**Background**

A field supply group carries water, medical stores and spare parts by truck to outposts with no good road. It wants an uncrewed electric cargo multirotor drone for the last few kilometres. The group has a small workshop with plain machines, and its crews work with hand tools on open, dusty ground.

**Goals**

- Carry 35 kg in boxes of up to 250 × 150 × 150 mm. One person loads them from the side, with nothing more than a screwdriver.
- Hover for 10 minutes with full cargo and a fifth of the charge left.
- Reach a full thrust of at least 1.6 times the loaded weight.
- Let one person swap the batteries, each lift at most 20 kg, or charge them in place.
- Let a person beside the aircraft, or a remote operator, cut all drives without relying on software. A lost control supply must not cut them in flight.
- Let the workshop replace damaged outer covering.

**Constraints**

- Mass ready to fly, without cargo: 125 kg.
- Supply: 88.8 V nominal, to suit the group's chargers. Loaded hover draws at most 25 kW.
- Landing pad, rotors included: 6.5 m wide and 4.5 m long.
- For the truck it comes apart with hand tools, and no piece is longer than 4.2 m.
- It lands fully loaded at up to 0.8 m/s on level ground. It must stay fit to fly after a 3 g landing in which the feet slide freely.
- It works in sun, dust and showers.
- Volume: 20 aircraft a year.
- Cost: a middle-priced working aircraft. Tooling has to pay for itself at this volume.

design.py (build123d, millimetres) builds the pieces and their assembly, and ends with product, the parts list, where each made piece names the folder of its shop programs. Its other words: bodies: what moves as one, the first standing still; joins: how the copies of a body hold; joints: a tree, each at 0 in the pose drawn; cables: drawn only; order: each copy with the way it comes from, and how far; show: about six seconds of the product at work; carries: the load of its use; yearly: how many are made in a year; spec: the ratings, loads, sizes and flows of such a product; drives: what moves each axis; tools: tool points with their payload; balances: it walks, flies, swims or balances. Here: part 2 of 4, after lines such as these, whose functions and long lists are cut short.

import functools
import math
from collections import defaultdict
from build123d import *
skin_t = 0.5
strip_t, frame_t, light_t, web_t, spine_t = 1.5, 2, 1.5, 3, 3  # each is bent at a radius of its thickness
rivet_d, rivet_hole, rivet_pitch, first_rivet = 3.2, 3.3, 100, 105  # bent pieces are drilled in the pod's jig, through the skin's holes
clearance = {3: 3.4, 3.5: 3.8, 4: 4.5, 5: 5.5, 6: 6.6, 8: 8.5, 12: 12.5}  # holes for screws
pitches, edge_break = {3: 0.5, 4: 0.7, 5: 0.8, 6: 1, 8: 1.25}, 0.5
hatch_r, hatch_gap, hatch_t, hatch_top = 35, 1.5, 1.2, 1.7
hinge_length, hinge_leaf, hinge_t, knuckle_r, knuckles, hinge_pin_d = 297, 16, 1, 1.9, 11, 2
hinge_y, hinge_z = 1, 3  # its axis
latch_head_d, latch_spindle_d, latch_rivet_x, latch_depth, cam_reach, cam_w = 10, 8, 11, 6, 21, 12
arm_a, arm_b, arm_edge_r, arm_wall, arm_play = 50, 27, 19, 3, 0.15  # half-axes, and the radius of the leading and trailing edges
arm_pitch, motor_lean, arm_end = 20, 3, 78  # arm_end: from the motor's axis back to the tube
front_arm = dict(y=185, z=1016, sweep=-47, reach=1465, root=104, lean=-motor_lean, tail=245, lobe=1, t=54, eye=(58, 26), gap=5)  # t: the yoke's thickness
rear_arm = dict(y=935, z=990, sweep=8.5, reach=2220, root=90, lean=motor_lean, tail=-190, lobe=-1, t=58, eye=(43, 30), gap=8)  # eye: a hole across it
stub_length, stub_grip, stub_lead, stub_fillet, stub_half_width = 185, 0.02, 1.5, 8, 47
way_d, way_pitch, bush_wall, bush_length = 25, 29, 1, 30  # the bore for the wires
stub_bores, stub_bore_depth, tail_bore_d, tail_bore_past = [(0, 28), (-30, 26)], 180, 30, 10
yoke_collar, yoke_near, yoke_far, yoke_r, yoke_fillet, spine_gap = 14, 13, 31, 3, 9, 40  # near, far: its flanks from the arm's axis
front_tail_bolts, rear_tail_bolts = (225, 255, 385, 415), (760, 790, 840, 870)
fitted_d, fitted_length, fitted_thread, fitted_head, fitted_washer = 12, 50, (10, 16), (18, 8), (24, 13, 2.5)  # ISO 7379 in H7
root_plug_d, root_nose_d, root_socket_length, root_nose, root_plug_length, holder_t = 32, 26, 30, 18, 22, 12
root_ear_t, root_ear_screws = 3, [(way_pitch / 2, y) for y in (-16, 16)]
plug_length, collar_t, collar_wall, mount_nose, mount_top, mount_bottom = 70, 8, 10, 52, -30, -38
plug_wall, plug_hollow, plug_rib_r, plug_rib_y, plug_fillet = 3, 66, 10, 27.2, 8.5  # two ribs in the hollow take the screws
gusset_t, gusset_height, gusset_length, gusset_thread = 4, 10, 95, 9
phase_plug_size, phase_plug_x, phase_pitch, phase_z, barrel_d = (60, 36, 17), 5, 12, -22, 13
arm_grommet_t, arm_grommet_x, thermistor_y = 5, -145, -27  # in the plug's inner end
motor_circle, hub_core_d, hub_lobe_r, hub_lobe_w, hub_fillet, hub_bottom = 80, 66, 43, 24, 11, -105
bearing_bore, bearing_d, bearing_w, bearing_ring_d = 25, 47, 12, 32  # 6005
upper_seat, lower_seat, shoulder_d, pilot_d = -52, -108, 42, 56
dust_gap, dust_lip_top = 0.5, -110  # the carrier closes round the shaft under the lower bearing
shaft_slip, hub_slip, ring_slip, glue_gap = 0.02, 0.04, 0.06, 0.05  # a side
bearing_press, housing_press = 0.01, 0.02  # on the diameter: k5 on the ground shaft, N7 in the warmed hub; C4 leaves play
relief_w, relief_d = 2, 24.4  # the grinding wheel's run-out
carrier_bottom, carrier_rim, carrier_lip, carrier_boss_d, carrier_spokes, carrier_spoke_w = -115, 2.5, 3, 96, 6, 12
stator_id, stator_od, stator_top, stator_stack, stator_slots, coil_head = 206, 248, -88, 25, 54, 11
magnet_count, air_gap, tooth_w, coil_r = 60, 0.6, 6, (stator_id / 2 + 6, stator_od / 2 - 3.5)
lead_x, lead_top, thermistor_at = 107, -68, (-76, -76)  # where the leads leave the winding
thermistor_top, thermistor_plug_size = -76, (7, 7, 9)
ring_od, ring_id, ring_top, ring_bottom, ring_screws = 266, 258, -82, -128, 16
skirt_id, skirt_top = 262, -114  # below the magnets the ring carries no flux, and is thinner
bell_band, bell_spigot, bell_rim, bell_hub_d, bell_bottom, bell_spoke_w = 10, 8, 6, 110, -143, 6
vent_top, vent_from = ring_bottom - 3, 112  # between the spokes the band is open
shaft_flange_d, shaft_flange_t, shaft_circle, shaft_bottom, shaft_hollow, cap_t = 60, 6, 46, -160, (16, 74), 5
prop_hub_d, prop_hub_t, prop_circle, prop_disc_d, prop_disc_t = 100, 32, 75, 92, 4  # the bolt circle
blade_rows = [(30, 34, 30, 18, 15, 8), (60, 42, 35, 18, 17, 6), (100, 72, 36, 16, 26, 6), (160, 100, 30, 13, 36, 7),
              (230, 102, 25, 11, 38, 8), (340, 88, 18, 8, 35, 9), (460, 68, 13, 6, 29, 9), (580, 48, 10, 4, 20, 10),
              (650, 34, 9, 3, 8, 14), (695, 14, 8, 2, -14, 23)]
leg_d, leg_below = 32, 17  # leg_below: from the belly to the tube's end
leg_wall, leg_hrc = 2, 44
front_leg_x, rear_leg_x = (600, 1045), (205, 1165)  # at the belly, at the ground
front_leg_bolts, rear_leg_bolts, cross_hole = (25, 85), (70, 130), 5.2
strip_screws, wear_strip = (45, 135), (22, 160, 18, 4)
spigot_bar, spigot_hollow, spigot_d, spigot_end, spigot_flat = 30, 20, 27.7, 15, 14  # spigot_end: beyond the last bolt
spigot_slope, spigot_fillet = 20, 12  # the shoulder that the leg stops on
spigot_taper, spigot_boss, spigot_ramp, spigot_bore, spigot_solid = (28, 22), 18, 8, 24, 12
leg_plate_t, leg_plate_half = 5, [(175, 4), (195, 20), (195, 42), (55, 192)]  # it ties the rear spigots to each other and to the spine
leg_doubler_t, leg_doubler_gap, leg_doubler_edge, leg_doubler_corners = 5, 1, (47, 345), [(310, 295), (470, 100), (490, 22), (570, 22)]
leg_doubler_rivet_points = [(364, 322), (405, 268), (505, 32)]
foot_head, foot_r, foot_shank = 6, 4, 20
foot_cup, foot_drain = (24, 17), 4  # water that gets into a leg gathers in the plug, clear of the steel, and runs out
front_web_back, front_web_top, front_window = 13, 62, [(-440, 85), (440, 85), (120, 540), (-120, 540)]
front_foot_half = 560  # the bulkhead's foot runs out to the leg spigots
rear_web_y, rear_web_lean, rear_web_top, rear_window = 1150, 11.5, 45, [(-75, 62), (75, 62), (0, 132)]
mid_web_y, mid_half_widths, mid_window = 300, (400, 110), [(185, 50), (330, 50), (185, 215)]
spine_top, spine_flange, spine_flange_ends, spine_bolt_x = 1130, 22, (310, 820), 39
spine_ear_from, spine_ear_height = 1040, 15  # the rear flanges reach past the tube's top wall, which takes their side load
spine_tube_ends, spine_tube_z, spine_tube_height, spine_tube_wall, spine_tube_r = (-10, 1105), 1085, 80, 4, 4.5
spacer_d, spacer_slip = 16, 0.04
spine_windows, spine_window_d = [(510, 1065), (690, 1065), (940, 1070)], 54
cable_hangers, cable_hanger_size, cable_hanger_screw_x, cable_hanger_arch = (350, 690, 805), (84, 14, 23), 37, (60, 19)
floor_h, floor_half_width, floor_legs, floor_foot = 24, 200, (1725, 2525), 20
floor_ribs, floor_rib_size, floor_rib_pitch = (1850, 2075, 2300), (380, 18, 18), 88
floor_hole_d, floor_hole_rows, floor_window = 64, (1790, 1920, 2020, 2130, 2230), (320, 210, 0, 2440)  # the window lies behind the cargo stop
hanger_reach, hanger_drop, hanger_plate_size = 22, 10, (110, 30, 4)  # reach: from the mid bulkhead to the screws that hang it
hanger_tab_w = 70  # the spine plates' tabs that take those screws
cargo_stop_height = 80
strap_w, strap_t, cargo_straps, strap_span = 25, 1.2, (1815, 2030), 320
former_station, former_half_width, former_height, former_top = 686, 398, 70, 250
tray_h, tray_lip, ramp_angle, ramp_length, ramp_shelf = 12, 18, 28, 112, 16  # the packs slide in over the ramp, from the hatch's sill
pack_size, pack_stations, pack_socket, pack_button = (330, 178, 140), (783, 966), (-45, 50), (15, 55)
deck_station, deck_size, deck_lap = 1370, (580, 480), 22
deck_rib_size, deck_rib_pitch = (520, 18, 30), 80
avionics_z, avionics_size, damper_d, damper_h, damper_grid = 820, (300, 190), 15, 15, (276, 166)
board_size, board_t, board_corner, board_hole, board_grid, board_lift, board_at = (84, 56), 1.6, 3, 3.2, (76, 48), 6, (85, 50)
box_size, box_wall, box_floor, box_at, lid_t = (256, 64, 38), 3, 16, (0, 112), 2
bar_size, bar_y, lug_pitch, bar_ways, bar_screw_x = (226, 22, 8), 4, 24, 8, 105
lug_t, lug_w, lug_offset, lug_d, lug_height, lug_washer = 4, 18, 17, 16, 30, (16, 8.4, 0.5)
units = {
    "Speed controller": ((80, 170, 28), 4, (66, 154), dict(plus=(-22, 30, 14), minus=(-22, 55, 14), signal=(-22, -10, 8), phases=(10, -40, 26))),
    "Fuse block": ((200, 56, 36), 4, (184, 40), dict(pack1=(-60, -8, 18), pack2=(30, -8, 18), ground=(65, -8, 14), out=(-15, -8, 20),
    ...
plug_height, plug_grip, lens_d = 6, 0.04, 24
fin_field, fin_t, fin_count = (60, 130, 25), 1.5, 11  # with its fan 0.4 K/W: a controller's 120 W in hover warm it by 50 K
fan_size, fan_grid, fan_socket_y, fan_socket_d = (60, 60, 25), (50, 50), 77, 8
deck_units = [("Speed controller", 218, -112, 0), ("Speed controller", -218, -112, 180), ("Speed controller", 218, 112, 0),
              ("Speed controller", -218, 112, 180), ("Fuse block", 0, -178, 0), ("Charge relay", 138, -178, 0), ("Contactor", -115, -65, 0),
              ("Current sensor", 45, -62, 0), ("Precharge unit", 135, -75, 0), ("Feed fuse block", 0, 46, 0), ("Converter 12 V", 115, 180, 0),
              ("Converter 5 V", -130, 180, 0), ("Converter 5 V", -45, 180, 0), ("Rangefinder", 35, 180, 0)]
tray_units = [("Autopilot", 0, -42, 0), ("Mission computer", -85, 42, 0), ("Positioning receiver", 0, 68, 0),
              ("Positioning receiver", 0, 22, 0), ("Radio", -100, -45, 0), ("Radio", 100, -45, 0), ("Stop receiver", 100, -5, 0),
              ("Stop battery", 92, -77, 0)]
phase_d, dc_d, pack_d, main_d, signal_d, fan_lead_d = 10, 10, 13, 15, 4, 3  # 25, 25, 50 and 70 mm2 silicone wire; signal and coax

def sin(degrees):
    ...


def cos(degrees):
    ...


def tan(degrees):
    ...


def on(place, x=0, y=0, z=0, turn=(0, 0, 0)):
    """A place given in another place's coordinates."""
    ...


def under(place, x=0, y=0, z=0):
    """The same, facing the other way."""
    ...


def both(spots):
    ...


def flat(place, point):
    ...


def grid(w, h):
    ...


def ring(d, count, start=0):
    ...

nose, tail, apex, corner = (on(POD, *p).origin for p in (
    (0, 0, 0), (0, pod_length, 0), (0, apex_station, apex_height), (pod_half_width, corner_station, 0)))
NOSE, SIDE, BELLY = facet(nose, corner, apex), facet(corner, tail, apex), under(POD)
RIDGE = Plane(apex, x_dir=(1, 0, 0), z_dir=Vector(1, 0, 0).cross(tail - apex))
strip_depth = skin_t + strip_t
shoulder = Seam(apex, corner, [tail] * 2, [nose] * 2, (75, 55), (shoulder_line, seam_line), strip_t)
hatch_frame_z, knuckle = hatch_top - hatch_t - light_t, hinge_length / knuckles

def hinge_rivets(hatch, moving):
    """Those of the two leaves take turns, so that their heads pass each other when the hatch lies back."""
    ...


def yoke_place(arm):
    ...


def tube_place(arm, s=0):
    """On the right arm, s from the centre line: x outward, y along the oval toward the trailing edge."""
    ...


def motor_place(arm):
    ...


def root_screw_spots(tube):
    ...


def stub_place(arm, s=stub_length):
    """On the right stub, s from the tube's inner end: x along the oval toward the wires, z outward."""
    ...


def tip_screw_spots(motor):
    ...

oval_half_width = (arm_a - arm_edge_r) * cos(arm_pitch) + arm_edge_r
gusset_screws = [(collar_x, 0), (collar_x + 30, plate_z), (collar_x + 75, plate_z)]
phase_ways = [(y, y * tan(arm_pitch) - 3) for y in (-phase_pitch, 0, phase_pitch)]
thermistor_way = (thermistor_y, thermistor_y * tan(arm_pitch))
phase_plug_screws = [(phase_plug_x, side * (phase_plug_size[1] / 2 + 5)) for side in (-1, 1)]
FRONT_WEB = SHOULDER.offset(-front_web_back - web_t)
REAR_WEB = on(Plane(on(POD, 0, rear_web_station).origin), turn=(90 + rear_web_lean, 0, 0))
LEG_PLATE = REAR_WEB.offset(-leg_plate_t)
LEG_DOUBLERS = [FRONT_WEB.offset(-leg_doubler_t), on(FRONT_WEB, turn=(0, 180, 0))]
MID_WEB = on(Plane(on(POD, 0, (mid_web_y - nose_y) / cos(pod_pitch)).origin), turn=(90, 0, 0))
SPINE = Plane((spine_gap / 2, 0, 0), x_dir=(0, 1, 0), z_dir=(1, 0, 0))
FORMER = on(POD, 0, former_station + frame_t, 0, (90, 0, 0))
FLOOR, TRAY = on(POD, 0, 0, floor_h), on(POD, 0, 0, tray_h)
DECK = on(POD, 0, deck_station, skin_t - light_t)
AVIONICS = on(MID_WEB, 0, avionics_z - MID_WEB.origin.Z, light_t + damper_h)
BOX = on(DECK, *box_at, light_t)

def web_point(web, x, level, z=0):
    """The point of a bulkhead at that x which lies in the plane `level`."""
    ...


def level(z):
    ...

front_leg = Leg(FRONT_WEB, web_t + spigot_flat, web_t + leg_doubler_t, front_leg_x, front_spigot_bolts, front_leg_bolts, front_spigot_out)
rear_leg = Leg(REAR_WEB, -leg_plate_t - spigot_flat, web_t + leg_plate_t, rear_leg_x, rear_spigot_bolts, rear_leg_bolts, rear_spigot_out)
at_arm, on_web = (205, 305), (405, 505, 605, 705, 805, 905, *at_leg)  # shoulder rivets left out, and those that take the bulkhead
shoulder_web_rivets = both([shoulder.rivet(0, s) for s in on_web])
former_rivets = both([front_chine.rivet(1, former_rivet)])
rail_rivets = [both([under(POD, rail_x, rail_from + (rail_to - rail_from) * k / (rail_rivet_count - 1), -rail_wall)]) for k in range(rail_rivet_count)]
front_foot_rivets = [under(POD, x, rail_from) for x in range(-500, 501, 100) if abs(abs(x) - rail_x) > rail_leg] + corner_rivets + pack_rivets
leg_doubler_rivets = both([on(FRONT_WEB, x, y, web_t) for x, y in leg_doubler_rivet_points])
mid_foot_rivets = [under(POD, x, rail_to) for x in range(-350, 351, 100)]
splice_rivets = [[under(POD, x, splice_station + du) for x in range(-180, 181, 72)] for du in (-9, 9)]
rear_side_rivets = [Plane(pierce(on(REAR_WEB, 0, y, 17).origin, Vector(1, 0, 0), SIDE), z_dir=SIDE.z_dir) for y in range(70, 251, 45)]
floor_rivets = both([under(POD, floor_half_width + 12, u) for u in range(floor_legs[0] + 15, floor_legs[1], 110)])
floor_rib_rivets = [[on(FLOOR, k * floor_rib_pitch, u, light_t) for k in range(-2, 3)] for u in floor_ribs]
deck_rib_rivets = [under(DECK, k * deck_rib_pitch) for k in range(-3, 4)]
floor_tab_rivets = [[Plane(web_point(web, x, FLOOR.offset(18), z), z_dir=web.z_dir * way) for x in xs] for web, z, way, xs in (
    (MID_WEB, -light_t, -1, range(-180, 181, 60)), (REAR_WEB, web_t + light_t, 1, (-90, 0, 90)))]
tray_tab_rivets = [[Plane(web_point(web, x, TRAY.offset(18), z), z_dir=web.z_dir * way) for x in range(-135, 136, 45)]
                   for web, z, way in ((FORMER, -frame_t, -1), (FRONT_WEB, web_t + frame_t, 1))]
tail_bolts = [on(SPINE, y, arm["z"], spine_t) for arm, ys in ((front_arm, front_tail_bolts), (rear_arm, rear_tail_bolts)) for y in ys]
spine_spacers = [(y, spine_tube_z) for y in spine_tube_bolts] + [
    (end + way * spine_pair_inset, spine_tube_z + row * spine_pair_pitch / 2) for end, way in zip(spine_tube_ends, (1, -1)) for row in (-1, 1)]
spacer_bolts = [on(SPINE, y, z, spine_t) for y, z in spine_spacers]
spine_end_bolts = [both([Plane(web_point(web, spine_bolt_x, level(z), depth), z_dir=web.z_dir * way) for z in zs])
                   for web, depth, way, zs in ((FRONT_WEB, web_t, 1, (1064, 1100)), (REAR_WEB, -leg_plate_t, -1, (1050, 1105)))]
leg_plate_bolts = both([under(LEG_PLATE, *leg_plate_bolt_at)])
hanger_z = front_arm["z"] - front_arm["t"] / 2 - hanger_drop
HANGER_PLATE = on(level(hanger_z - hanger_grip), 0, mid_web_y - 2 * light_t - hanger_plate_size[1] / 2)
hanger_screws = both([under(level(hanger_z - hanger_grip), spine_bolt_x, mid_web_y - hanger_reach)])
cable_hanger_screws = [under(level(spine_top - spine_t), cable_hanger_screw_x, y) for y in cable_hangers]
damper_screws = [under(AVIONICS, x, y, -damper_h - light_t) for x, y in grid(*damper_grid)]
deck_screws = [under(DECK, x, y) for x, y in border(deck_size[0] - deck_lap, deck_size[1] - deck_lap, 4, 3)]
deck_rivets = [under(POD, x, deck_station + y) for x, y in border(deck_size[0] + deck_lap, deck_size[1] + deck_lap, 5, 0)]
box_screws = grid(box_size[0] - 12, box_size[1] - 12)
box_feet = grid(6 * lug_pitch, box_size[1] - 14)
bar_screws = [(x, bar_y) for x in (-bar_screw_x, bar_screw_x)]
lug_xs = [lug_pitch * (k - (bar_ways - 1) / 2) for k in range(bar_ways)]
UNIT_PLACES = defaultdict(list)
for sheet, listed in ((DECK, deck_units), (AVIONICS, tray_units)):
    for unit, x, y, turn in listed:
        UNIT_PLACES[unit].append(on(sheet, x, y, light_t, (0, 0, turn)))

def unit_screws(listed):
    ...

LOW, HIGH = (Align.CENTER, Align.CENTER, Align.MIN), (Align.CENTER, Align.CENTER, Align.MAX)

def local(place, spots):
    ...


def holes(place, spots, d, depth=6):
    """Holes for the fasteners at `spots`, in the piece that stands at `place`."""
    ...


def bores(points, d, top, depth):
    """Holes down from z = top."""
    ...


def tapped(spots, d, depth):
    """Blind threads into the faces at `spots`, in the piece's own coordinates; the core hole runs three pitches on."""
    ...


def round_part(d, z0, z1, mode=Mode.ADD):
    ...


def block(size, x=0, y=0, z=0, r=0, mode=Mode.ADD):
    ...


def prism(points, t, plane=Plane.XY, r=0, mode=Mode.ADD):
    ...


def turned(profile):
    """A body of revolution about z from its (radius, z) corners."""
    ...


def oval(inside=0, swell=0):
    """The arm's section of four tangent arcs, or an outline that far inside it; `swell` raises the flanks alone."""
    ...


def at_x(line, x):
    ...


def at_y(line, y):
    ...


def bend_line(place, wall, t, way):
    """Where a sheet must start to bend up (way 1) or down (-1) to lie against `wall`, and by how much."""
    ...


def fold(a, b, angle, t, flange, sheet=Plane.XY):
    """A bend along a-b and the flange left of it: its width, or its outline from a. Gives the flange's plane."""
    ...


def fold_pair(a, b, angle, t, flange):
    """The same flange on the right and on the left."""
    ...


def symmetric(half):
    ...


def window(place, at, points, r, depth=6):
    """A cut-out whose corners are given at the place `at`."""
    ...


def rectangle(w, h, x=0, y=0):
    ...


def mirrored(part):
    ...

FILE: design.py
def hinge_half(moving):
    """One leaf of the piano hinge with every second knuckle; the fixed leaf has the pin."""
    way, z = (-1, hatch_top) if moving else (1, 0)
    with BuildPart() as part:
        block((hinge_length, hinge_leaf - 2.5, hinge_t), y=hinge_y + way * (hinge_leaf + 2.5) / 2, z=z)
        for k in range(moving, knuckles, 2):
            x = knuckle * (k + 0.5) - hinge_length / 2
            block((knuckle - 0.4, 3, hinge_t), x, hinge_y + way * 1.5, z)
            block((knuckle - 0.4, hinge_t, hinge_z - z), x, hinge_y + way * (knuckle_r - hinge_t / 2 - 0.05), z)
            with Locations((x, hinge_y, hinge_z)):
                Cylinder(knuckle_r, knuckle - 0.4, rotation=(0, 90, 0))
        with Locations((0, hinge_y, hinge_z)):
            Cylinder(hinge_pin_d / 2 + 0.05 * moving, hinge_length - 1, rotation=(0, 90, 0), mode=Mode.SUBTRACT if moving else Mode.ADD)
        holes(Plane.XY, hinge_rivets(Plane.XY, moving), rivet_hole)
    return part.part


def make_hinge_frame_leaf():
    return hinge_half(False)


def make_hinge_hatch_leaf():
    return hinge_half(True)


def make_latch_housing():
    """The fixed part of a quarter-turn latch; its flange lies on z = 0, under the hatch's frame."""
    with BuildPart() as part:
        with BuildSketch():
            SlotOverall(2 * latch_rivet_x + 11, 16)
        extrude(amount=-hinge_t)
        round_part(14, -latch_depth, 0)
        round_part(latch_spindle_d + 0.1, -latch_depth, 0, Mode.SUBTRACT)
        bores([(-latch_rivet_x, 0), (latch_rivet_x, 0)], rivet_hole, 0, hinge_t)
    return part.part


def make_latch_cam():
    """Its slotted spindle and cranked cam, whose coned nose rides up under the doubler."""
    head, grip, foot = hatch_top + 1 - hatch_frame_z, -strip_depth - hatch_frame_z, -latch_depth - 2
    with BuildPart() as part:
        turned([(0, foot), (cam_w / 2, foot), (cam_w / 2, -latch_depth), (latch_spindle_d / 2, -latch_depth), (latch_spindle_d / 2, 0),
                (latch_head_d / 2, 0), (latch_head_d / 2, head), (0, head)])
        block((1.5, latch_head_d, 1.5), z=head - 1.5, mode=Mode.SUBTRACT)
        block((cam_w, cam_reach, 2), y=-cam_reach / 2, z=foot)
        with Locations((0, -cam_reach, grip - 1.5)):
            Cylinder(cam_w / 2, grip - 1.5 - foot, align=HIGH)
            Cone(cam_w / 2, 1.5, 1.5, align=LOW)
    return part.part


# ---------------------------------------------------------------- frame
def make_front_bulkhead():
    side = bend_line(FRONT_WEB, SIDE.offset(-strip_depth), web_t, -1)
    foot = bend_line(FRONT_WEB, BELLY.offset(-skin_t), web_t, 1)
    top, bottom = flat(FRONT_WEB, apex)[1] - front_web_top, at_x(foot, 0)[1]
    upper, lower = (flat(FRONT_WEB, shoulder.rivet(0, s).origin)[1] for s in (on_web[0] - 55, on_web[-1] + 25))
    with BuildPart() as part:
        prism(symmetric([at_y(side, top), at_y(side, bottom + 32), (front_leg_x[0] - 34, bottom)]), web_t)
        fold_pair(at_y(side, upper), at_y(side, lower), side[3], web_t, 26)
        fold((front_foot_half, bottom), (-front_foot_half, bottom), foot[3], web_t, 26)
        prism(front_window, web_t, r=30, mode=Mode.SUBTRACT)
        holes(FRONT_WEB, shoulder_web_rivets + front_foot_rivets + rail_rivets[0] + tray_tab_rivets[1] + leg_doubler_rivets, rivet_hole)
        holes(FRONT_WEB, both(front_leg.web_bolts), clearance[8], leg_doubler_t + web_t + 1)
        holes(FRONT_WEB, spine_end_bolts[0], clearance[6])
    return part.part


def make_leg_doubler():
    x, y, distance, _ = bend_line(FRONT_WEB, SIDE.offset(-strip_depth), web_t, -1)
    edge = [at_y((x, y, distance - leg_doubler_gap), height) for height in leg_doubler_edge]
    with BuildPart() as part:
        prism(edge + leg_doubler_corners, leg_doubler_t, r=4)
        holes(LEG_DOUBLERS[0], front_leg.web_bolts, clearance[8])
        bores(leg_doubler_rivet_points, rivet_hole, leg_doubler_t, leg_doubler_t)
    return part.part


def make_rear_bulkhead():
    side = bend_line(REAR_WEB, SIDE.offset(-skin_t), web_t, 1)
    foot = bend_line(REAR_WEB, BELLY.offset(-skin_t), web_t, 1)
    top, bottom = flat(REAR_WEB, web_point(REAR_WEB, 0, RIDGE))[1] - rear_web_top, at_x(foot, 0)[1]
    with BuildPart() as part:
        prism(symmetric([at_y(side, top), at_y(side, bottom + 40), (230, bottom)]), web_t)
        fold_pair(at_y(side, top - 8), at_y(side, bottom + 45), side[3], web_t, 22)
        fold((222, bottom), (-222, bottom), foot[3], web_t, 40)
        prism(rear_window, web_t, r=18, mode=Mode.SUBTRACT)
        holes(REAR_WEB, both(rear_side_rivets) + splice_rivets[0] + splice_rivets[1] + floor_tab_rivets[1], rivet_hole)
        holes(REAR_WEB, both(rear_leg.web_bolts), clearance[8])
        holes(REAR_WEB, spine_end_bolts[1] + leg_plate_bolts, clearance[6], leg_plate_t + web_t + 1)
    return part.part


def make_leg_plate():
    with BuildPart() as part:
        prism(symmetric(leg_plate_half), leg_plate_t, r=8)
        prism(rear_window, leg_plate_t, r=18, mode=Mode.SUBTRACT)
        for spots, d in ((both(rear_leg.web_bolts), clearance[8]), (spine_end_bolts[1] + leg_plate_bolts, clearance[6]),
                         (floor_tab_rivets[1], 2.5 * rivet_d)):
            holes(LEG_PLATE, spots, d, 2 * leg_plate_t)
    return part.part


def make_mid_bulkhead():
    """The cargo bay's front wall; it hangs the floor from the spine."""
    head = bend_line(MID_WEB, level(hanger_z), light_t, 1)
    foot = bend_line(MID_WEB, BELLY.offset(-skin_t), light_t, 1)
    top, bottom, (wide, narrow) = at_x(head, 0)[1], at_x(foot, 0)[1], mid_half_widths
    with BuildPart() as part:
        prism(symmetric([(narrow, top), (narrow, top - 10), (wide, bottom + 30), (wide, bottom)]), light_t)
        fold((-narrow, top), (narrow, top), head[3], light_t, 34)
        fold((wide, bottom), (-wide, bottom), foot[3], light_t, 22)
        fold_pair(*[tuple(Vector(narrow, top - 10) * (1 - f) + Vector(wide, bottom + 30) * f)[:2] for f in (0.04, 0.96)], 90, light_t, 14)
        for hand in (1, -1):
            prism([(hand * x, y) for x, y in mid_window], light_t, r=15, mode=Mode.SUBTRACT)
        holes(MID_WEB, mid_foot_rivets + rail_rivets[-1] + floor_tab_rivets[0], rivet_hole)
        holes(MID_WEB, hanger_screws, clearance[6])
        holes(MID_WEB, damper_screws, clearance[4])
    return part.part


def make_spine_plate_right():
    front = bend_line(SPINE, FRONT_WEB, spine_t, 1)
    rear = bend_line(SPINE, REAR_WEB.offset(web_t).reverse(), spine_t, 1)
    top = spine_top - 2 * spine_t
    low = [arm["z"] - arm["t"] / 2 for arm in (front_arm, rear_arm)]
    over = [arm["z"] + arm["t"] / 2 + 3 for arm in (front_arm, rear_arm)]
    step = [front_tail_bolts[0] - 22, rear_tail_bolts[-1] + 22]
    ear = [(spine_ear_from, top), at_y(rear, top + spine_ear_height)]
    tab = rectangle(hanger_tab_w, hanger_drop, mid_web_y - hanger_reach, hanger_z + 2 * spine_t + hanger_drop / 2)
    with BuildPart() as part:
        with BuildSketch() as plan:
            Polygon(at_y(front, top), *ear, at_y(rear, over[1]), (step[1], over[1]), (step[1], low[1]),
                    (rear_tail_bolts[0] - 25, low[1]), (rear_tail_bolts[0] - 70, low[0] + 1), (step[0], low[0] + 1),
                    (step[0], over[0]), at_y(front, over[0]), align=None)
            fillet([v for v in plan.vertices() if step[0] - 1 < v.X < step[1] + 1], 8)
            with Locations(*spine_windows):
                Circle(spine_window_d / 2, mode=Mode.SUBTRACT)
        extrude(amount=spine_t)
        fold(*[(y, top) for y in spine_flange_ends], 90, spine_t, spine_flange - spine_t)
        prism(tab, spine_t)
        fold(tab[1], tab[0], 90, spine_t, 25)
        fold(at_y(front, over[0] + 4), at_y(front, top - 8), front[3], spine_t, 25)
        fold(ear[1], at_y(rear, over[1] + 13), rear[3], spine_t, 25)
        holes(SPINE, tail_bolts, fitted_d)
        holes(SPINE, spacer_bolts, clearance[8])
        holes(SPINE, spine_end_bolts[0][:2] + spine_end_bolts[1][:2] + hanger_screws[:1], clearance[6], 12)
        holes(SPINE, cable_hanger_screws, clearance[3.5])
    return part.part


def make_spine_plate_left():
    return mirrored(make_spine_plate_right())


spine_tube_holes = [on(Plane.XY, y, z - spine_tube_z, spine_gap / 2) for y, z in spine_spacers]


def make_spine_tube():
    """It takes the twist between yokes and bulkheads in yaw and in a one-sided landing; the spacers pass through it."""
    with BuildPart() as part:
        with BuildSketch(Plane.YZ.offset(spine_tube_ends[0])):
            for less, mode in ((0, Mode.ADD), (spine_tube_wall, Mode.SUBTRACT)):
                RectangleRounded(spine_tube_height - 2 * less, spine_gap - 2 * less, spine_tube_r - less, mode=mode)
        extrude(amount=spine_tube_ends[1] - spine_tube_ends[0])
        holes(Plane.XY, spine_tube_holes, spacer_d, spine_gap + 1)
    return part.part


def sleeve(od, bore, length, edge=edge_break):
    with BuildPart() as part:
        turned([(bore / 2, 0), (od / 2 - edge, 0), (od / 2, edge), (od / 2, length - edge), (od / 2 - edge, length), (bore / 2, length)])
    return part.part


spine_spacer_size = (spacer_d - spacer_slip, clearance[8], spine_gap)


def make_spine_spacer():
    return sleeve(*spine_spacer_size)


def make_cable_hanger():
    """A bridge across the spine's flanges, which holds the wires down."""
    (length, width, height), (span, rise) = cable_hanger_size, cable_hanger_arch
    with BuildPart() as part:
        prism(symmetric([(length / 2, 0), (length / 2, height - 9), (length / 2 - 9, height)]), width, Plane.XZ.offset(-width / 2))
        prism(rectangle(span, 2 * rise), width, Plane.XZ.offset(-width / 2), 8, Mode.SUBTRACT)
        bores([(-cable_hanger_screw_x, 0), (cable_hanger_screw_x, 0)], 2.8, 12, 12)
    return part.part


def in_yoke(arm, spots):
    return [Plane(at) for at in local(yoke_place(arm), spots)]


def yoke_bolts(arm):
    return in_yoke(arm, [spot.offset(-spine_t) for spot in tail_bolts if abs(spot.origin.Z - arm["z"]) < 1])


def stub_spots(arm, points):
    """Points of both stubs' end faces."""
    return in_yoke(arm, both([on(stub_place(arm), x, y) for x, y in points]))


def stub_threads(arm):
    return in_yoke(arm, both([spot.offset(-arm_wall) for spot in root_screw_spots(tube_place(arm, arm["root"]))]))


wire_way, way_length = [(way_pitch, 0)], stub_length + stub_fillet + yoke_collar
stub_wall, drill_point, ear_thread = arm_b - arm_wall - stub_bores[0][1] / 2, 0.3, 8


def yoke_bores(arm):
    """The blind holes that lighten stubs and tail: their mouths, diameter and depth."""
    return [*[(stub_spots(arm, [(x, 0)]), d, stub_bore_depth) for x, d in stub_bores],
            ([on(Plane.XY, 0, arm["tail"], 0, (-90 * arm["lobe"], 0, 0))], tail_bore_d, abs(arm["tail"]) + tail_bore_past)]


def yoke_eyes(arm):
    """The same for the holes through its two beams, drilled from aft."""
    s, d = arm["eye"]
    mouth = on(on(Plane.XY, turn=(0, 0, arm["sweep"])), s, yoke_near if arm["lobe"] > 0 else yoke_far, 0, (-90, 0, 0))
    return both([mouth]), d, yoke_near + yoke_far + 1


def stub_section():
    return oval(arm_wall + arm_play, arm_play + stub_grip)


def yoke_plan(arm):
    way, side = Vector(cos(arm["sweep"]), sin(arm["sweep"])), arm["lobe"]
    wires = Vector(-way.Y, way.X) * side
    at = lambda s, y: tuple(way * s + wires * y)[:2]
    back, tip = arm["root"] + stub_length - way_length, arm["root"] + stub_length
    half = [at_x((wires.X, wires.Y, -yoke_far), 0), at(back, -yoke_far), at(back, -stub_half_width), at(tip, -stub_half_width),
            at(tip, stub_half_width), at(back, stub_half_width), at(back, yoke_near), at_x((wires.X, wires.Y, yoke_near), spine_gap / 2),
            (spine_gap / 2, arm["tail"])]
    with BuildSketch(mode=Mode.PRIVATE) as plan:
        Polygon(*symmetric(half)[::side], align=None)
        for corners, r in (((0, 1, 6, 7), yoke_fillet), ((2, 5, 8), yoke_r)):
            fillet([v for v in plan.vertices() if any(math.dist((abs(v.X), v.Y), half[k]) < 0.01 for k in corners)], r)
    return plan.sketch


def yoke(arm):
    """Two oval stubs that carry the arms, and a tail between the spine plates."""
    root, length = in_yoke(arm, [stub_place(arm, -stub_fillet)])[0], stub_length + stub_fillet
    with BuildPart() as stub:
        with Locations(root):
            Cylinder(2 * arm_a, yoke_collar, align=HIGH)
        with BuildSketch(root):
            add(stub_section())
        extrude(amount=length)
        rims = stub.edges().group_by(Axis(root.origin, root.z_dir))
        fillet(rims[-3].sort_by(SortBy.LENGTH)[:4], stub_fillet)
        chamfer(stub.edges().group_by(Axis(root.origin, root.z_dir))[-1], stub_lead)
    with BuildPart() as waste:
        with Locations(Plane(root.origin, x_dir=(0, 0, 1), z_dir=root.z_dir)):
            Box(arm["t"] + 2, 2 * stub_half_width + 2, length + 1, align=LOW)
        add(stub.part, mode=Mode.SUBTRACT)
        mirror(about=Plane.YZ)
    with BuildPart() as part:
        extrude(yoke_plan(arm), arm["t"] / 2, both=True)
        add(waste.part, mode=Mode.SUBTRACT)
        holes(Plane.XY, stub_spots(arm, wire_way), way_d, way_length + yoke_fillet)
        for mouths, d, depth in yoke_bores(arm):
            holes(Plane.XY, mouths, d, depth)
            with Locations(*[mouth.offset(-depth) for mouth in mouths]):
                Cone(0, d / 2, drill_point * d, align=HIGH, mode=Mode.SUBTRACT)
        holes(Plane.XY, *yoke_eyes(arm))
        tapped(stub_spots(arm, root_ear_screws), 3, ear_thread)
        holes(Plane.XY, stub_threads(arm), 6, stub_wall + 2)
        holes(Plane.XY, yoke_bolts(arm), fitted_d, spine_gap + 1)
    return part.part


def make_front_yoke():
    return yoke(front_arm)


def make_rear_yoke():
    return yoke(rear_arm)


def make_plug_holder():
    """Bonded in the arm against a gauge; it carries the plug that meets the stub's socket as the arm slides home."""
    with BuildPart() as part:
        with BuildSketch():
            add(oval(arm_wall + arm_play))
        extrude(amount=holder_t)
        chamfer(part.edges().group_by(Axis.Z)[-1], 2 * edge_break)
        bores(wire_way, root_nose_d + 0.3, holder_t, holder_t)
        bores([(0, 0), (-way_pitch, 0)], way_d, holder_t, holder_t - 3)
    return part.part


def make_hanger_plate():
    """It backs the mid bulkhead's head flange, right up to the bend."""
    with BuildPart() as part:
        block(hanger_plate_size, r=3)
        holes(HANGER_PLATE, hanger_screws, clearance[6])
    return part.part


def bent_rib(size, way, place, rivets):
    length, width, depth = size
    with BuildPart() as part:
        block((length, width, light_t))
        fold((-length / 2, width / 2), (length / 2, width / 2), 90 * way, light_t, depth)
        holes(place, rivets, rivet_hole)
    return part.part


CARGO_STOP = on(FLOOR, 0, floor_ribs[-1], light_t, (0, 0, 180))
cargo_stop_rivets = [spot.offset(light_t) for spot in floor_rib_rivets[-1]]


def make_floor_rib():
    return bent_rib(floor_rib_size, -1, on(FLOOR, 0, floor_ribs[0], -light_t), floor_rib_rivets[0])


def make_cargo_stop():
    """The bay's back wall; the wires come down to the rear arms behind it."""
    return bent_rib((*floor_rib_size[:2], cargo_stop_height), 1, CARGO_STOP, cargo_stop_rivets)


def make_deck_rib():
    return bent_rib(deck_rib_size, 1, DECK.offset(light_t), deck_rib_rivets)

def make_cargo_floor():
    front = bend_line(FLOOR, MID_WEB, light_t, 1)
    rear = bend_line(FLOOR, REAR_WEB.offset(web_t).reverse(), light_t, 1)
    u0, u1, x = at_x(front, 0)[1], at_x(rear, 0)[1], floor_half_width - 2 * light_t
    drop, first, last = floor_h - skin_t - 3 * light_t, u0 + 4, u1 - 6  # the side walls end on the rear bulkhead's foot
    with BuildPart() as part:
        prism(symmetric([(x, u0), (x, u1)]), light_t)
        fold((x - 4, u0), (4 - x, u0), front[3], light_t, 26)
        fold((-120, u1), (120, u1), rear[3], light_t, 26)
        right, left = fold_pair((x, last), (x, first), -90, light_t, drop)
        fold((last - floor_legs[1], drop), (last - floor_legs[0], drop), 90, light_t, floor_foot, right)
        fold((floor_legs[0] - first, drop), (floor_legs[1] - first, drop), 90, light_t, floor_foot, left)
        with BuildSketch():
            with Locations(*[(s * strap_span / 2, u) for s in (-1, 1) for u in cargo_straps]):
                SlotOverall(strap_w + 8, 6, rotation=90)
            with Locations(*[(x, u) for x in (-100, 0, 100) for u in floor_hole_rows]):
                Circle(floor_hole_d / 2)
        extrude(amount=light_t, mode=Mode.SUBTRACT)
        prism(rectangle(*floor_window), light_t, r=floor_hole_d / 2, mode=Mode.SUBTRACT)
        holes(FLOOR, floor_rivets + sum(floor_rib_rivets, []) + floor_tab_rivets[0] + floor_tab_rivets[1], rivet_hole)
    return part.part


def make_nose_former():
    foot = bend_line(FORMER, BELLY.offset(-strip_depth), frame_t, -1)
    bottom, x = at_x(foot, 0)[1], former_half_width
    with BuildPart() as part:
        prism(symmetric([(former_top, former_height), (x, bottom + 2.5), (x, bottom)]), frame_t)
        fold((x, bottom), (-x, bottom), foot[3], frame_t, [(0, 0), (2 * x, 0), (2 * x + 9, 7), (2 * x + 9, 20), (-9, 20), (-9, 7)])
        holes(FORMER, former_rivets + tray_tab_rivets[0], rivet_hole, depth=5)
    return part.part


def make_battery_tray():
    front = bend_line(TRAY, FORMER, frame_t, 1)
    rear = bend_line(TRAY, FRONT_WEB.offset(web_t).reverse(), frame_t, 1)
    u0, u1, x = at_x(front, 0)[1], at_x(rear, 0)[1], pack_size[0] / 2
    with BuildPart() as part:
        prism(symmetric([(x, u0), (x, u1)]), frame_t)
        fold((x - 8, u0), (8 - x, u0), front[3], frame_t, 26)
        fold((8 - x, u1), (x - 8, u1), rear[3], frame_t, 32)
        fold((-x, u0 + 6), (-x, u1 - 6), 90, frame_t, tray_lip)
        ramp = fold((x, u1 - 6), (x, u0 + 6), ramp_angle, frame_t, ramp_length)
        fold((0, ramp_length), (u1 - u0 - 12, ramp_length), -ramp_angle, frame_t, ramp_shelf, ramp)
        for u in pack_stations:  # the straps pass through the ramp's foot
            block((6, strap_w + 4, 3 * frame_t), x, u, mode=Mode.SUBTRACT)
            prism(rectangle(strap_w + 4, 8, u1 - 6 - u, 4), frame_t, ramp, mode=Mode.SUBTRACT)
        with BuildSketch():
            with Locations(*[(x, u + du) for u in pack_stations for x in (-70, 70) for du in (-45, 45)]):
                SlotOverall(110, 44)
        extrude(amount=frame_t, mode=Mode.SUBTRACT)
        holes(TRAY, tray_tab_rivets[0] + tray_tab_rivets[1], rivet_hole)
    return part.part


def make_deck_doubler():
    with BuildPart() as part:
        block((deck_size[0] + 2 * deck_lap, deck_size[1] + 2 * deck_lap, strip_t), r=20)
        block((deck_size[0] - 2 * deck_lap, deck_size[1] - 2 * deck_lap, strip_t), r=10, mode=Mode.SUBTRACT)
        holes(DECK.offset(light_t), deck_rivets + sum(rail_rivets[1:-1], []), rivet_hole)
        holes(DECK.offset(light_t), deck_screws, 5.4)  # self-clinching nuts M4
    return part.part


def make_power_deck():
    with BuildPart() as part:
        block((deck_size[0] - 2, deck_size[1] - 2, light_t), r=11)
        for place in UNIT_PLACES["Speed controller"]:
            window(DECK, place, rectangle(fin_field[0] + 4, fin_field[1] + 4), 3)
            holes(DECK, [on(place, 0, fan_socket_y)], fan_socket_d + 2)
        holes(DECK, deck_rib_rivets, rivet_hole)
        holes(DECK, UNIT_PLACES["Rangefinder"], lens_d + 6)
        holes(DECK, deck_screws + unit_screws(deck_units), clearance[4])
        holes(DECK, [on(BOX, x, y) for x, y in box_feet], clearance[3.5])
    return part.part


def make_avionics_tray():
    with BuildPart() as part:
        block((*avionics_size, light_t), r=10)
        bores(grid(*damper_grid), clearance[4], light_t, light_t)
        holes(AVIONICS, unit_screws(tray_units), clearance[3])
        bores([(board_at[0] + x, board_at[1] + y) for x, y in grid(*board_grid)], 4.2, light_t, light_t)  # self-clinching standoffs M3
    return part.part


def make_arming_board():
    with BuildPart() as part:
        block((*board_size, board_t), r=board_corner)
        bores(grid(*board_grid), board_hole, board_t, board_t)
    return part.part


def make_bus_box():
    # It holds the minus bar alone. The powder is the flame-retardant grade
    length, width, height = box_size
    with BuildPart() as part:
        block(box_size, r=6)
        block((length - 2 * box_wall, width - 2 * box_wall, height), z=box_wall, r=3, mode=Mode.SUBTRACT)
        for x in (-bar_screw_x, 0, bar_screw_x):  # drains in the lower wall
            block((8, 2 * box_wall, 4), x, -width / 2, box_wall, mode=Mode.SUBTRACT)
        with Locations(*box_screws):
            Cylinder(5, height, align=LOW)
        with Locations(*box_feet, *bar_screws, (-lug_pitch, bar_y), (lug_pitch, bar_y)):
            Cylinder(5, box_floor, align=LOW)
        bores(box_screws, 2.8, height, 11)
        bores(bar_screws, 2.8, box_floor, 10)
        bores(box_feet, 2.8, 10, 10)
    return part.part


LUGS = [on(BOX, x, bar_y, box_floor + bar_size[2], (0, 0, -90)) for x in lug_xs]  # their barrels stand downhill of the bar


def make_bus_lid():
    with BuildPart() as part:
        block((*box_size[:2], lid_t), r=6)
        bores(box_screws, clearance[3.5], lid_t, lid_t)
        with BuildSketch():  # open to the edge, so that the lid comes off past the cables
            with Locations(*[flat(BOX, on(lug, lug_offset + lug_d).origin) for lug in LUGS]):
                SlotCenterToCenter(2 * lug_d, lug_d + 2, rotation=90)
        extrude(amount=lid_t, mode=Mode.SUBTRACT)
    return part.part


def make_bus_bar():
    with BuildPart() as part:
        block(bar_size, r=3)
        bores([(x, 0) for x in lug_xs], 8, bar_size[2], bar_size[2])
        bores([(-bar_screw_x, 0), (bar_screw_x, 0)], clearance[4], bar_size[2], bar_size[2])
    return part.part


# ---------------------------------------------------------------- arms and legs
def arm_length(arm):
    return arm["reach"] - arm_end - arm["root"]


def arm_tube(arm):
    with BuildPart() as part:
        with BuildSketch(Plane.YZ):
            add(oval())
            add(oval(arm_wall), mode=Mode.SUBTRACT)
        extrude(amount=arm_length(arm))
        holes(Plane.XY, root_screw_spots(Plane.XY), clearance[6])
        holes(tube_place(arm, arm["root"]), tip_screw_spots(motor_place(arm)), clearance[5])
    return part.part


def make_front_arm():
    return arm_tube(front_arm)


def make_rear_arm():
    return arm_tube(rear_arm)


def gusset_spots(depth=0):
    return [on(Plane.XY, x, oval_half_width + depth, z, (-90, 0, 0)) for x, z in gusset_screws]


def plug_room():
    """The hollow of the mount's plug, beside its ribs."""
    with BuildSketch(mode=Mode.PRIVATE) as room:
        add(oval(arm_wall + plug_wall))
        with Locations((0, plug_rib_y), (0, -plug_rib_y)):
            Circle(plug_rib_r, mode=Mode.SUBTRACT)
        fillet([v for v in room.vertices() if abs(v.X) < plug_rib_r], plug_fillet)
    return room.sketch


def make_motor_mount_right():
    """A hollow oval plug, a collar against the tube's end, and the plate under which the motor hangs."""
    rise = (arm_a - arm_edge_r) * sin(arm_pitch)
    mouth, plate_length = Plane.YZ.offset(-arm_end), arm_end + mount_nose
    with BuildPart() as part:
        with BuildSketch(mouth):
            add(oval(), rotation=arm_pitch)
            Polygon((oval_half_width, rise), (-oval_half_width, -rise), (-oval_half_width, mount_bottom),
                    (oval_half_width, mount_bottom), align=None)
        extrude(amount=collar_t)
        with BuildSketch(mouth):
            add(oval(arm_wall + arm_play), rotation=arm_pitch)
        extrude(amount=-plug_length)
        with BuildSketch(Plane.XY.offset(mount_bottom)) as plate:
            with Locations((mount_nose - plate_length / 2, 0)):
                Rectangle(plate_length, 2 * oval_half_width)
            fillet(plate.vertices().group_by(Axis.X)[-1], 24)
        extrude(amount=mount_top - mount_bottom)
        with BuildSketch(mouth.offset(collar_t)):
            add(oval(collar_wall), rotation=arm_pitch)
        extrude(amount=-plug_length - collar_t, mode=Mode.SUBTRACT)
        with BuildSketch(mouth.offset(-plug_length)):
            add(plug_room(), rotation=arm_pitch)
        extrude(amount=plug_hollow, mode=Mode.SUBTRACT)
        chamfer(part.edges().group_by(Axis.X)[0], 2 * edge_break)
        holes(Plane.XY, tip_screw_spots(Plane.XY), 5, 14)
        bores(ring(motor_circle, 4, 45), clearance[8], mount_top, 8)
        bores(phase_plug_screws, 3, mount_top, 8)
        tapped(gusset_spots()[1:], 4, gusset_thread)
        holes(Plane.XY, gusset_spots()[:1], 4, 20)
    return part.part


def make_motor_mount_left():
    with BuildPart() as part:
        add(make_motor_mount_right())
        mirror(about=Plane.XZ, mode=Mode.REPLACE)
    return part.part


def make_arm_grommet():
    """It grips the leads clear of the mount's edges, and closes the arm against dust."""
    # It is knifed from the rim to each hole, so that it goes onto the finished harness
    with BuildPart() as part:
        with BuildSketch():
            add(plug_room(), rotation=arm_pitch)
        extrude(amount=arm_grommet_t)
        bores(phase_ways, phase_d, arm_grommet_t, arm_grommet_t)
        bores([thermistor_way], signal_d, arm_grommet_t, arm_grommet_t)
    return part.part


def make_mount_gusset():
    x0, x1 = -arm_end, gusset_length - arm_end
    with BuildPart() as part:
        prism([(x0 - 2, mount_bottom - 3), (x1, mount_bottom - 3), (x1, mount_top + 2), (x0 + collar_t + 4, gusset_height),
               (x0 - 2, gusset_height)], gusset_t, r=3)
        bores(gusset_screws, clearance[4], gusset_t, gusset_t)
    return part.part


def leg_holes(leg):
    """The cross bolts and the wear strip's screws."""
    return [[on(Plane.XY, leg_d / 2, 0, z, (0, 90, 0)) for z in zs] for zs in ([-z for z in leg.cross_bolts], [z - leg.length for z in strip_screws])]


def leg_tube(leg):
    with BuildPart() as part:
        round_part(leg_d, -leg.length, 0)
        round_part(leg_d - 2 * leg_wall, -leg.length, 0, Mode.SUBTRACT)
        holes(Plane.XY, leg_holes(leg)[0], cross_hole, leg_d + 1)
        holes(Plane.XY, leg_holes(leg)[1], 3)
    return part.part


def make_front_leg():
    return leg_tube(front_leg)


def make_rear_leg():
    return leg_tube(rear_leg)


def spigot_nose(leg):
    """Lead-in, nose and sloping shoulder; the fillet between them starts at the tube's mouth."""
    r, root = spigot_d / 2, spigot_fillet * tan(spigot_slope / 2)
    return [(r - 1, -leg.spigot_out), (r, 1 - leg.spigot_out), (r, root), (spigot_bar / 2, root + (spigot_bar / 2 - r) / tan(spigot_slope))]


def spigot_waists(leg):
    """The outline from each bolt's boss to the next."""
    (wide, narrow), first, last = spigot_taper, leg.bolts[0], leg.bolts[-1]
    on_taper = lambda z: ((wide + (narrow - wide) * (z - first) / (last - first)) / 2, z)
    spans = [(a + spigot_boss / 2, b - spigot_boss / 2) for a, b in zip(leg.bolts, leg.bolts[1:])]
    return [[(spigot_bar / 2, a), on_taper(a + spigot_ramp), on_taper(b - spigot_ramp), (spigot_bar / 2, b)] for a, b in spans]


def leg_spigot(leg):
    narrow, wide = spigot_hollow / 2, spigot_bore / 2
    inside = [(narrow, leg.spigot_in), (narrow, leg.bore_end + 2 * drill_point * (wide - narrow)), (wide, leg.bore_end), (wide, -leg.spigot_out)]
    with BuildPart() as part:
        turned([*spigot_nose(leg), *sum(spigot_waists(leg), []), (spigot_bar / 2, leg.spigot_in), *inside])
        fillet(part.edges().filter_by(GeomType.CIRCLE).filter_by_position(Axis.Z, 0, spigot_fillet).sort_by(SortBy.RADIUS)[0], spigot_fillet)
        block((10, spigot_bar, leg.spigot_in), spigot_flat + 5, mode=Mode.SUBTRACT)
        holes(Plane.XY, leg.threads, 8, spigot_bar)
        holes(Plane.XY, leg.cross_holes, cross_hole, spigot_bar)
    return part.part


def make_front_spigot():
    return leg_spigot(front_leg)


def make_rear_spigot():
    return leg_spigot(rear_leg)


plug_r = spigot_d / 2
foot_stem = [(plug_r - 1, foot_shank), (plug_r, foot_shank - 1), (plug_r, 0), (leg_d / 2, 0), (leg_d / 2, -foot_head)]


def make_foot_plug():
    with BuildPart() as part:
        turned([(0, foot_shank), *foot_stem, (0, -foot_head)])
        fillet(part.edges().filter_by(GeomType.CIRCLE).sort_by(Axis.Z)[0], foot_r)
        round_part(foot_cup[0], foot_shank - foot_cup[1], foot_shank, Mode.SUBTRACT)
        round_part(foot_drain, -foot_head, foot_shank, Mode.SUBTRACT)
    return part.part


def make_wear_strip():
    start, end, width, t = wear_strip
    with BuildPart() as part:
        block((end - start, width, t), (start + end) / 2, r=4)
        bores([(z, 0) for z in strip_screws], clearance[3], t, t)
    return part.part


# ---------------------------------------------------------------- motor
spacer_length = upper_seat - lower_seat - 2 * bearing_w
stator_bottom, flange_top = stator_top - stator_stack, ring_bottom + shaft_flange_t
ring_screw_spots = [on(on(Plane.XY, turn=(0, 0, 360 * k / ring_screws)), ring_od / 2, 0, ring_bottom + bell_spigot / 2, (0, 90, 0))
                    for k in range(ring_screws)]
outer_spacer_size = (bearing_d - 0.15, shoulder_d, spacer_length)
inner_spacer_size = (bearing_ring_d - 1, bearing_bore + 0.1, spacer_length)
shaft_cap_size = (bearing_ring_d - 1, clearance[8], cap_t)


def lead_in(r, z, side, way):
    """A chamfered end at z of a shaft (side -1) or bore (side 1) that runs on toward `way`."""
    return [(r + side * edge_break, z), (r, z + way * edge_break)]


# Turned outlines as (radius, z), each from the end that it is cut from
hub_face, hub_reach, shaft_top = lower_seat + 0.3, hub_lobe_r + hub_lobe_w / 2 + 1, upper_seat - 0.5
hub_outside = [*lead_in(pilot_d / 2 - hub_slip, hub_face, -1, 1), (pilot_d / 2 - hub_slip, hub_bottom), (hub_reach, hub_bottom)]
hub_seat = (bearing_d - housing_press) / 2
hub_inside = [*lead_in(hub_seat, hub_face, 1, 1), (hub_seat, upper_seat), (shoulder_d / 2, upper_seat), (shoulder_d / 2, mount_bottom)]
shaft_seat, shaft_neck, shaft_pilot = (bearing_bore + bearing_press) / 2, bearing_ring_d / 2 - 0.5, bearing_bore / 2 - shaft_slip
carrier_seat, carrier_r, carrier_well = stator_id / 2 - glue_gap, stator_id / 2 + carrier_lip, stator_id / 2 - carrier_rim
carrier_outside = [*lead_in(carrier_seat, stator_top, -1, -1), (carrier_seat, stator_bottom), (carrier_r, stator_bottom), (carrier_r, carrier_bottom)]
carrier_inside = [(carrier_well, stator_top), (carrier_well, hub_bottom), (pilot_d / 2, hub_bottom), (pilot_d / 2, lower_seat),
                  (shoulder_d / 2, lower_seat), (shoulder_d / 2, dust_lip_top), (shaft_neck + dust_gap, dust_lip_top), (shaft_neck + dust_gap, carrier_bottom)]
shaft_upper = [*lead_in(shaft_seat, shaft_top, -1, -1), (shaft_seat, lower_seat), (shaft_neck, lower_seat), (shaft_neck, flange_top),
               (shaft_flange_d / 2, flange_top), (shaft_flange_d / 2, ring_bottom)]
shaft_lower = [*lead_in(shaft_pilot, shaft_bottom, -1, 1), (shaft_pilot, ring_bottom), (shaft_flange_d / 2, ring_bottom)]
bell_seat, bell_well, bell_top = skirt_id / 2 - ring_slip, skirt_id / 2 - bell_rim, ring_bottom + bell_spigot
bell_outside = [*lead_in(bell_seat, bell_top, -1, -1), (bell_seat, ring_bottom), (ring_od / 2, ring_bottom), (ring_od / 2, ring_bottom - bell_band)]
bell_inside = [(bell_well, bell_top), (bell_well, ring_bottom), *lead_in(bearing_bore / 2, ring_bottom, 1, -1), (bearing_bore / 2, bell_bottom)]
bell_cone = [(bell_hub_d / 2, bell_bottom), (ring_od / 2, ring_bottom - bell_band)]
hub_top_threads = ([on(Plane.XY, x, y, mount_bottom) for x, y in ring(motor_circle, 4, 45)], 8, 19)
hub_bottom_threads = ([under(Plane.XY, x, y, hub_bottom) for x, y in ring(motor_circle, 4, 45)], 6, 13)
shaft_thread = ([Plane.XY.offset(shaft_top)], 8, 18)
bell_threads = ([spot.offset(bell_seat - ring_od / 2) for spot in ring_screw_spots], 3, bell_rim + 1)


def make_motor_hub():
    with BuildPart() as part:
        turned([*hub_outside, (hub_reach, mount_bottom), *hub_inside[::-1]])
        with BuildSketch(Plane.XY.offset(lower_seat)) as plan:
            Circle(hub_core_d / 2)
            for angle in (45, 135):
                SlotCenterToCenter(2 * hub_lobe_r, hub_lobe_w, rotation=angle)
            fillet([v for v in plan.vertices() if Vector(v.X, v.Y).length < hub_core_d / 2 + 1 and abs(v.Y) > 1], hub_fillet)
        extrude(amount=mount_bottom - lower_seat, mode=Mode.INTERSECT)
        tapped(*hub_top_threads)
        tapped(*hub_bottom_threads)
    return part.part


def spoked(inner_r, outer_r, count, spoke_w, corner_r, top, depth):
    """Windows between the spokes of a wheel."""
    with BuildSketch(Plane.XY.offset(top)) as windows:
        Circle(outer_r)
        Circle(inner_r, mode=Mode.SUBTRACT)
        for k in range(count // 2):
            Rectangle(3 * outer_r, spoke_w, rotation=360 * k / count, mode=Mode.SUBTRACT)
        fillet([v for v in windows.vertices() if abs(v.Y) > 1], corner_r)
    extrude(windows.sketch, -depth, mode=Mode.SUBTRACT)


def make_stator_carrier():
    with BuildPart() as part:
        turned(carrier_outside + carrier_inside[::-1])
        spoked(carrier_boss_d / 2, carrier_well - 2, carrier_spokes, carrier_spoke_w, 8, hub_bottom, hub_bottom - carrier_bottom)
        bores(ring(motor_circle, 4, 45), clearance[6], hub_bottom, hub_bottom - carrier_bottom)
    return part.part


def make_outer_spacer():
    return sleeve(*outer_spacer_size)


def make_inner_spacer():
    return sleeve(*inner_spacer_size)


def make_shaft_cap():
    return sleeve(*shaft_cap_size)


def make_rotor_shaft():
    with BuildPart() as part:
        turned([(0, shaft_top), *shaft_upper, *shaft_lower[-2::-1], (0, shaft_bottom)])
        round_part(bearing_ring_d, lower_seat, lower_seat + relief_w, Mode.SUBTRACT)
        round_part(relief_d, lower_seat, lower_seat + relief_w)
        round_part(shaft_hollow[0], shaft_bottom, shaft_bottom + shaft_hollow[1], Mode.SUBTRACT)
        tapped(*shaft_thread)
        bores(ring(shaft_circle, 6), clearance[5], flange_top, shaft_flange_t)
    return part.part


def bell_vents():
    with BuildSketch(Plane.XY.offset(vent_top), mode=Mode.PRIVATE) as vents:
        Circle(ring_od / 2 + bell_band)
        Circle(vent_from, mode=Mode.SUBTRACT)
        for k in range(ring_screws // 2):
            Rectangle(2 * ring_od, bell_spoke_w, rotation=360 * k / ring_screws, mode=Mode.SUBTRACT)
    return vents.sketch


def make_rotor_bell():
    with BuildPart() as part:
        turned([*bell_outside, bell_cone[0], *bell_inside[::-1]])
        spoked(bell_hub_d / 2 + 1, bell_well - 1, ring_screws, bell_spoke_w, 6, ring_bottom, ring_bottom - bell_bottom)
        extrude(bell_vents(), bell_bottom - vent_top, mode=Mode.SUBTRACT)
        bores(ring(shaft_circle, 6), 5, ring_bottom, ring_bottom - bell_bottom)
        bores(ring(prop_circle, 6, 30), 6, ring_bottom, ring_bottom - bell_bottom)
        holes(Plane.XY, *bell_threads)
    return part.part


def make_flux_ring():
    with BuildPart() as part:
        round_part(ring_od, ring_bottom, ring_top)
        round_part(ring_id, ring_bottom, ring_top, Mode.SUBTRACT)
        round_part(skirt_id, ring_bottom, skirt_top, Mode.SUBTRACT)
        holes(Plane.XY, ring_screw_spots, clearance[3])
    return part.part


def make_propeller_disc():
    with BuildPart() as part:
        round_part(prop_disc_d, 0, prop_disc_t)
        bores(ring(prop_circle, 6, 30), clearance[6], prop_disc_t, prop_disc_t)
        bores([(0, 0)], 50, prop_disc_t, prop_disc_t)
    return part.part


# ---------------------------------------------------------------- bought units
def make_stator_stack():
    with BuildPart() as part:
        with BuildSketch(Plane.XY.offset(stator_bottom)):
            Circle(stator_od / 2)
            Circle(stator_id / 2, mode=Mode.SUBTRACT)
            slot = [(r, hand * (r * tan(180 / stator_slots) - tooth_w / 2 / cos(180 / stator_slots)))
                    for r, hand in ((coil_r[0] - 0.5, -1), (coil_r[1] + 0.5, -1), (coil_r[1] + 0.5, 1), (coil_r[0] - 0.5, 1))]
            with PolarLocations(0, stator_slots, 180 / stator_slots):
                Polygon(*slot[:2], (slot[1][0], -1), (stator_od, -1), (stator_od, 1), (slot[1][0], 1), *slot[2:], align=None, mode=Mode.SUBTRACT)
        extrude(amount=stator_stack)
    return part.part


def make_stator_winding():
    with BuildPart() as coil:
        with BuildSketch(Plane.YZ.offset(coil_r[0])):
            with Locations((0, stator_top - stator_stack / 2)):
                SlotOverall(stator_stack + 2 * coil_head, 12, rotation=90)
                Rectangle(tooth_w + 0.1, stator_stack, mode=Mode.SUBTRACT)
        extrude(amount=coil_r[1] - coil_r[0] - 0.5)
    with BuildPart() as part:
        round_part(2 * coil_r[0] + 3, stator_top + 1, stator_top + 4)
        round_part(2 * coil_r[0] - 9, stator_top + 1, stator_top + 4, Mode.SUBTRACT)
        with PolarLocations(0, stator_slots):
            add(coil.part)
        block((24, 38, lead_top - stator_top - 3), lead_x, z=stator_top + 3, r=3)
        block(thermistor_plug_size, *thermistor_at, thermistor_top - thermistor_plug_size[2])
        block((4, 4, 4), *thermistor_at, thermistor_top - 4, mode=Mode.SUBTRACT)
    return part.part


def make_thermistor_plug():
    with BuildPart() as part:
        block(thermistor_plug_size, r=1)
        block((4 + plug_grip, 4 + plug_grip, 4), z=-4)
    return part.part


def make_magnet_ring():
    bore = stator_od + 2 * air_gap
    with BuildPart() as part:
        with BuildSketch(Plane.XY.offset(stator_bottom)):
            Circle(ring_id / 2 - glue_gap)
            Circle(bore / 2, mode=Mode.SUBTRACT)
            with PolarLocations(bore / 2, magnet_count):
                Rectangle(7, 2, mode=Mode.SUBTRACT)
        extrude(amount=stator_stack)
    return part.part


def make_bearing_inner():
    with BuildPart() as part:
        round_part(bearing_ring_d, 0, bearing_w)
        round_part(bearing_bore, 0, bearing_w, Mode.SUBTRACT)
    return part.part


def make_bearing_outer():
    return sleeve(bearing_d, bearing_ring_d + 0.5, bearing_w, 0.3)


def blade_section(radius, chord, pitch, thickness, forward, down):
    """A cambered aerofoil whose leading edge points to +y."""
    stations = (1, 0.8, 0.55, 0.3, 0.12, 0.03)
    half = lambda f: thickness * (1.48 * math.sqrt(f) - 0.63 * f - 1.76 * f ** 2 + 1.42 * f ** 3 - 0.51 * f ** 4) + 0.3 * f
    camber = lambda f: 0.14 * chord * f * (1 - f)
    points = [(f, camber(f) + half(f)) for f in stations] + [(0, 0)] + [(f, camber(f) - half(f)) for f in stations[::-1]]
    with BuildSketch(on(Plane.YZ, forward, -down, radius, (0, 0, pitch))) as section:
        with BuildLine():
            curve = Spline(*[(-f * chord, h) for f, h in points])
            Line(curve @ 1, curve @ 0)
        make_face()
    return section.sketch


@functools.cache
def make_propeller_anticlockwise():
    with BuildPart() as blade:
        loft([blade_section(*row) for row in blade_rows])
    with BuildPart() as part:
        round_part(prop_hub_d, -prop_hub_t, 0)
        with PolarLocations(0, 3):
            add(blade.part)
        bores(ring(prop_circle, 6, 30), clearance[6], 0, prop_hub_t)
        bores([(0, 0)], bearing_bore, 0, prop_hub_t)
    return part.part


def make_propeller_clockwise():
    with BuildPart() as part:
        add(make_propeller_anticlockwise())
        mirror(about=Plane.XZ, mode=Mode.REPLACE)
    return part.part


def make_phase_plug():
    """Three sleeved bullet contacts side by side in a keyed band."""
    length, width, height = phase_plug_size
    with BuildPart() as part:
        block((12, width + 20, 3), phase_plug_x, r=3)
        prism(rectangle(width + 3, height, 0, height / 2), 6, Plane.YZ.offset(phase_plug_x - 3), 6)
        with Locations(*[(phase_plug_x, y, phase_z - mount_top) for y, _ in phase_ways]):
            Cylinder(barrel_d / 2, length, rotation=(0, 90, 0))
        bores(phase_plug_screws, clearance[3], 3, 3)
    return part.part


def make_root_socket():
    with BuildPart() as part:
        with BuildSketch():
            with Locations((-way_pitch / 2, 0)):
                SlotCenterToCenter(2 * root_ear_screws[1][1], 9, rotation=90)
        extrude(amount=root_ear_t)
        round_part(root_plug_d, 0, root_socket_length)
        round_part(way_d - 0.2, -6, 0)
        round_part(root_nose_d + 0.1, root_socket_length - root_nose - 1, root_socket_length, Mode.SUBTRACT)
        bores([(x - way_pitch, y) for x, y in root_ear_screws], clearance[3], root_ear_t, root_ear_t)
    return part.part


def make_root_plug():
    with BuildPart() as part:
        round_part(root_nose_d, -root_nose, root_plug_length + holder_t)
        chamfer(part.edges().sort_by(Axis.Z)[0], 2)
        round_part(root_plug_d, 0, root_plug_length)
    return part.part


def cased(unit):
    """A cased unit with its plugs on top and four tapped holes underneath."""
    size, screw, spacing, plugs = units[unit]
    block(size, r=4)
    for x, y, d in plugs.values():
        with Locations((x, y, size[2])):
            Cylinder(d / 2, plug_height, align=LOW)
    bores(grid(*spacing), screw, 9, 9)


def make_cased_unit(unit):
    with BuildPart() as part:
        cased(unit)
    return part.part
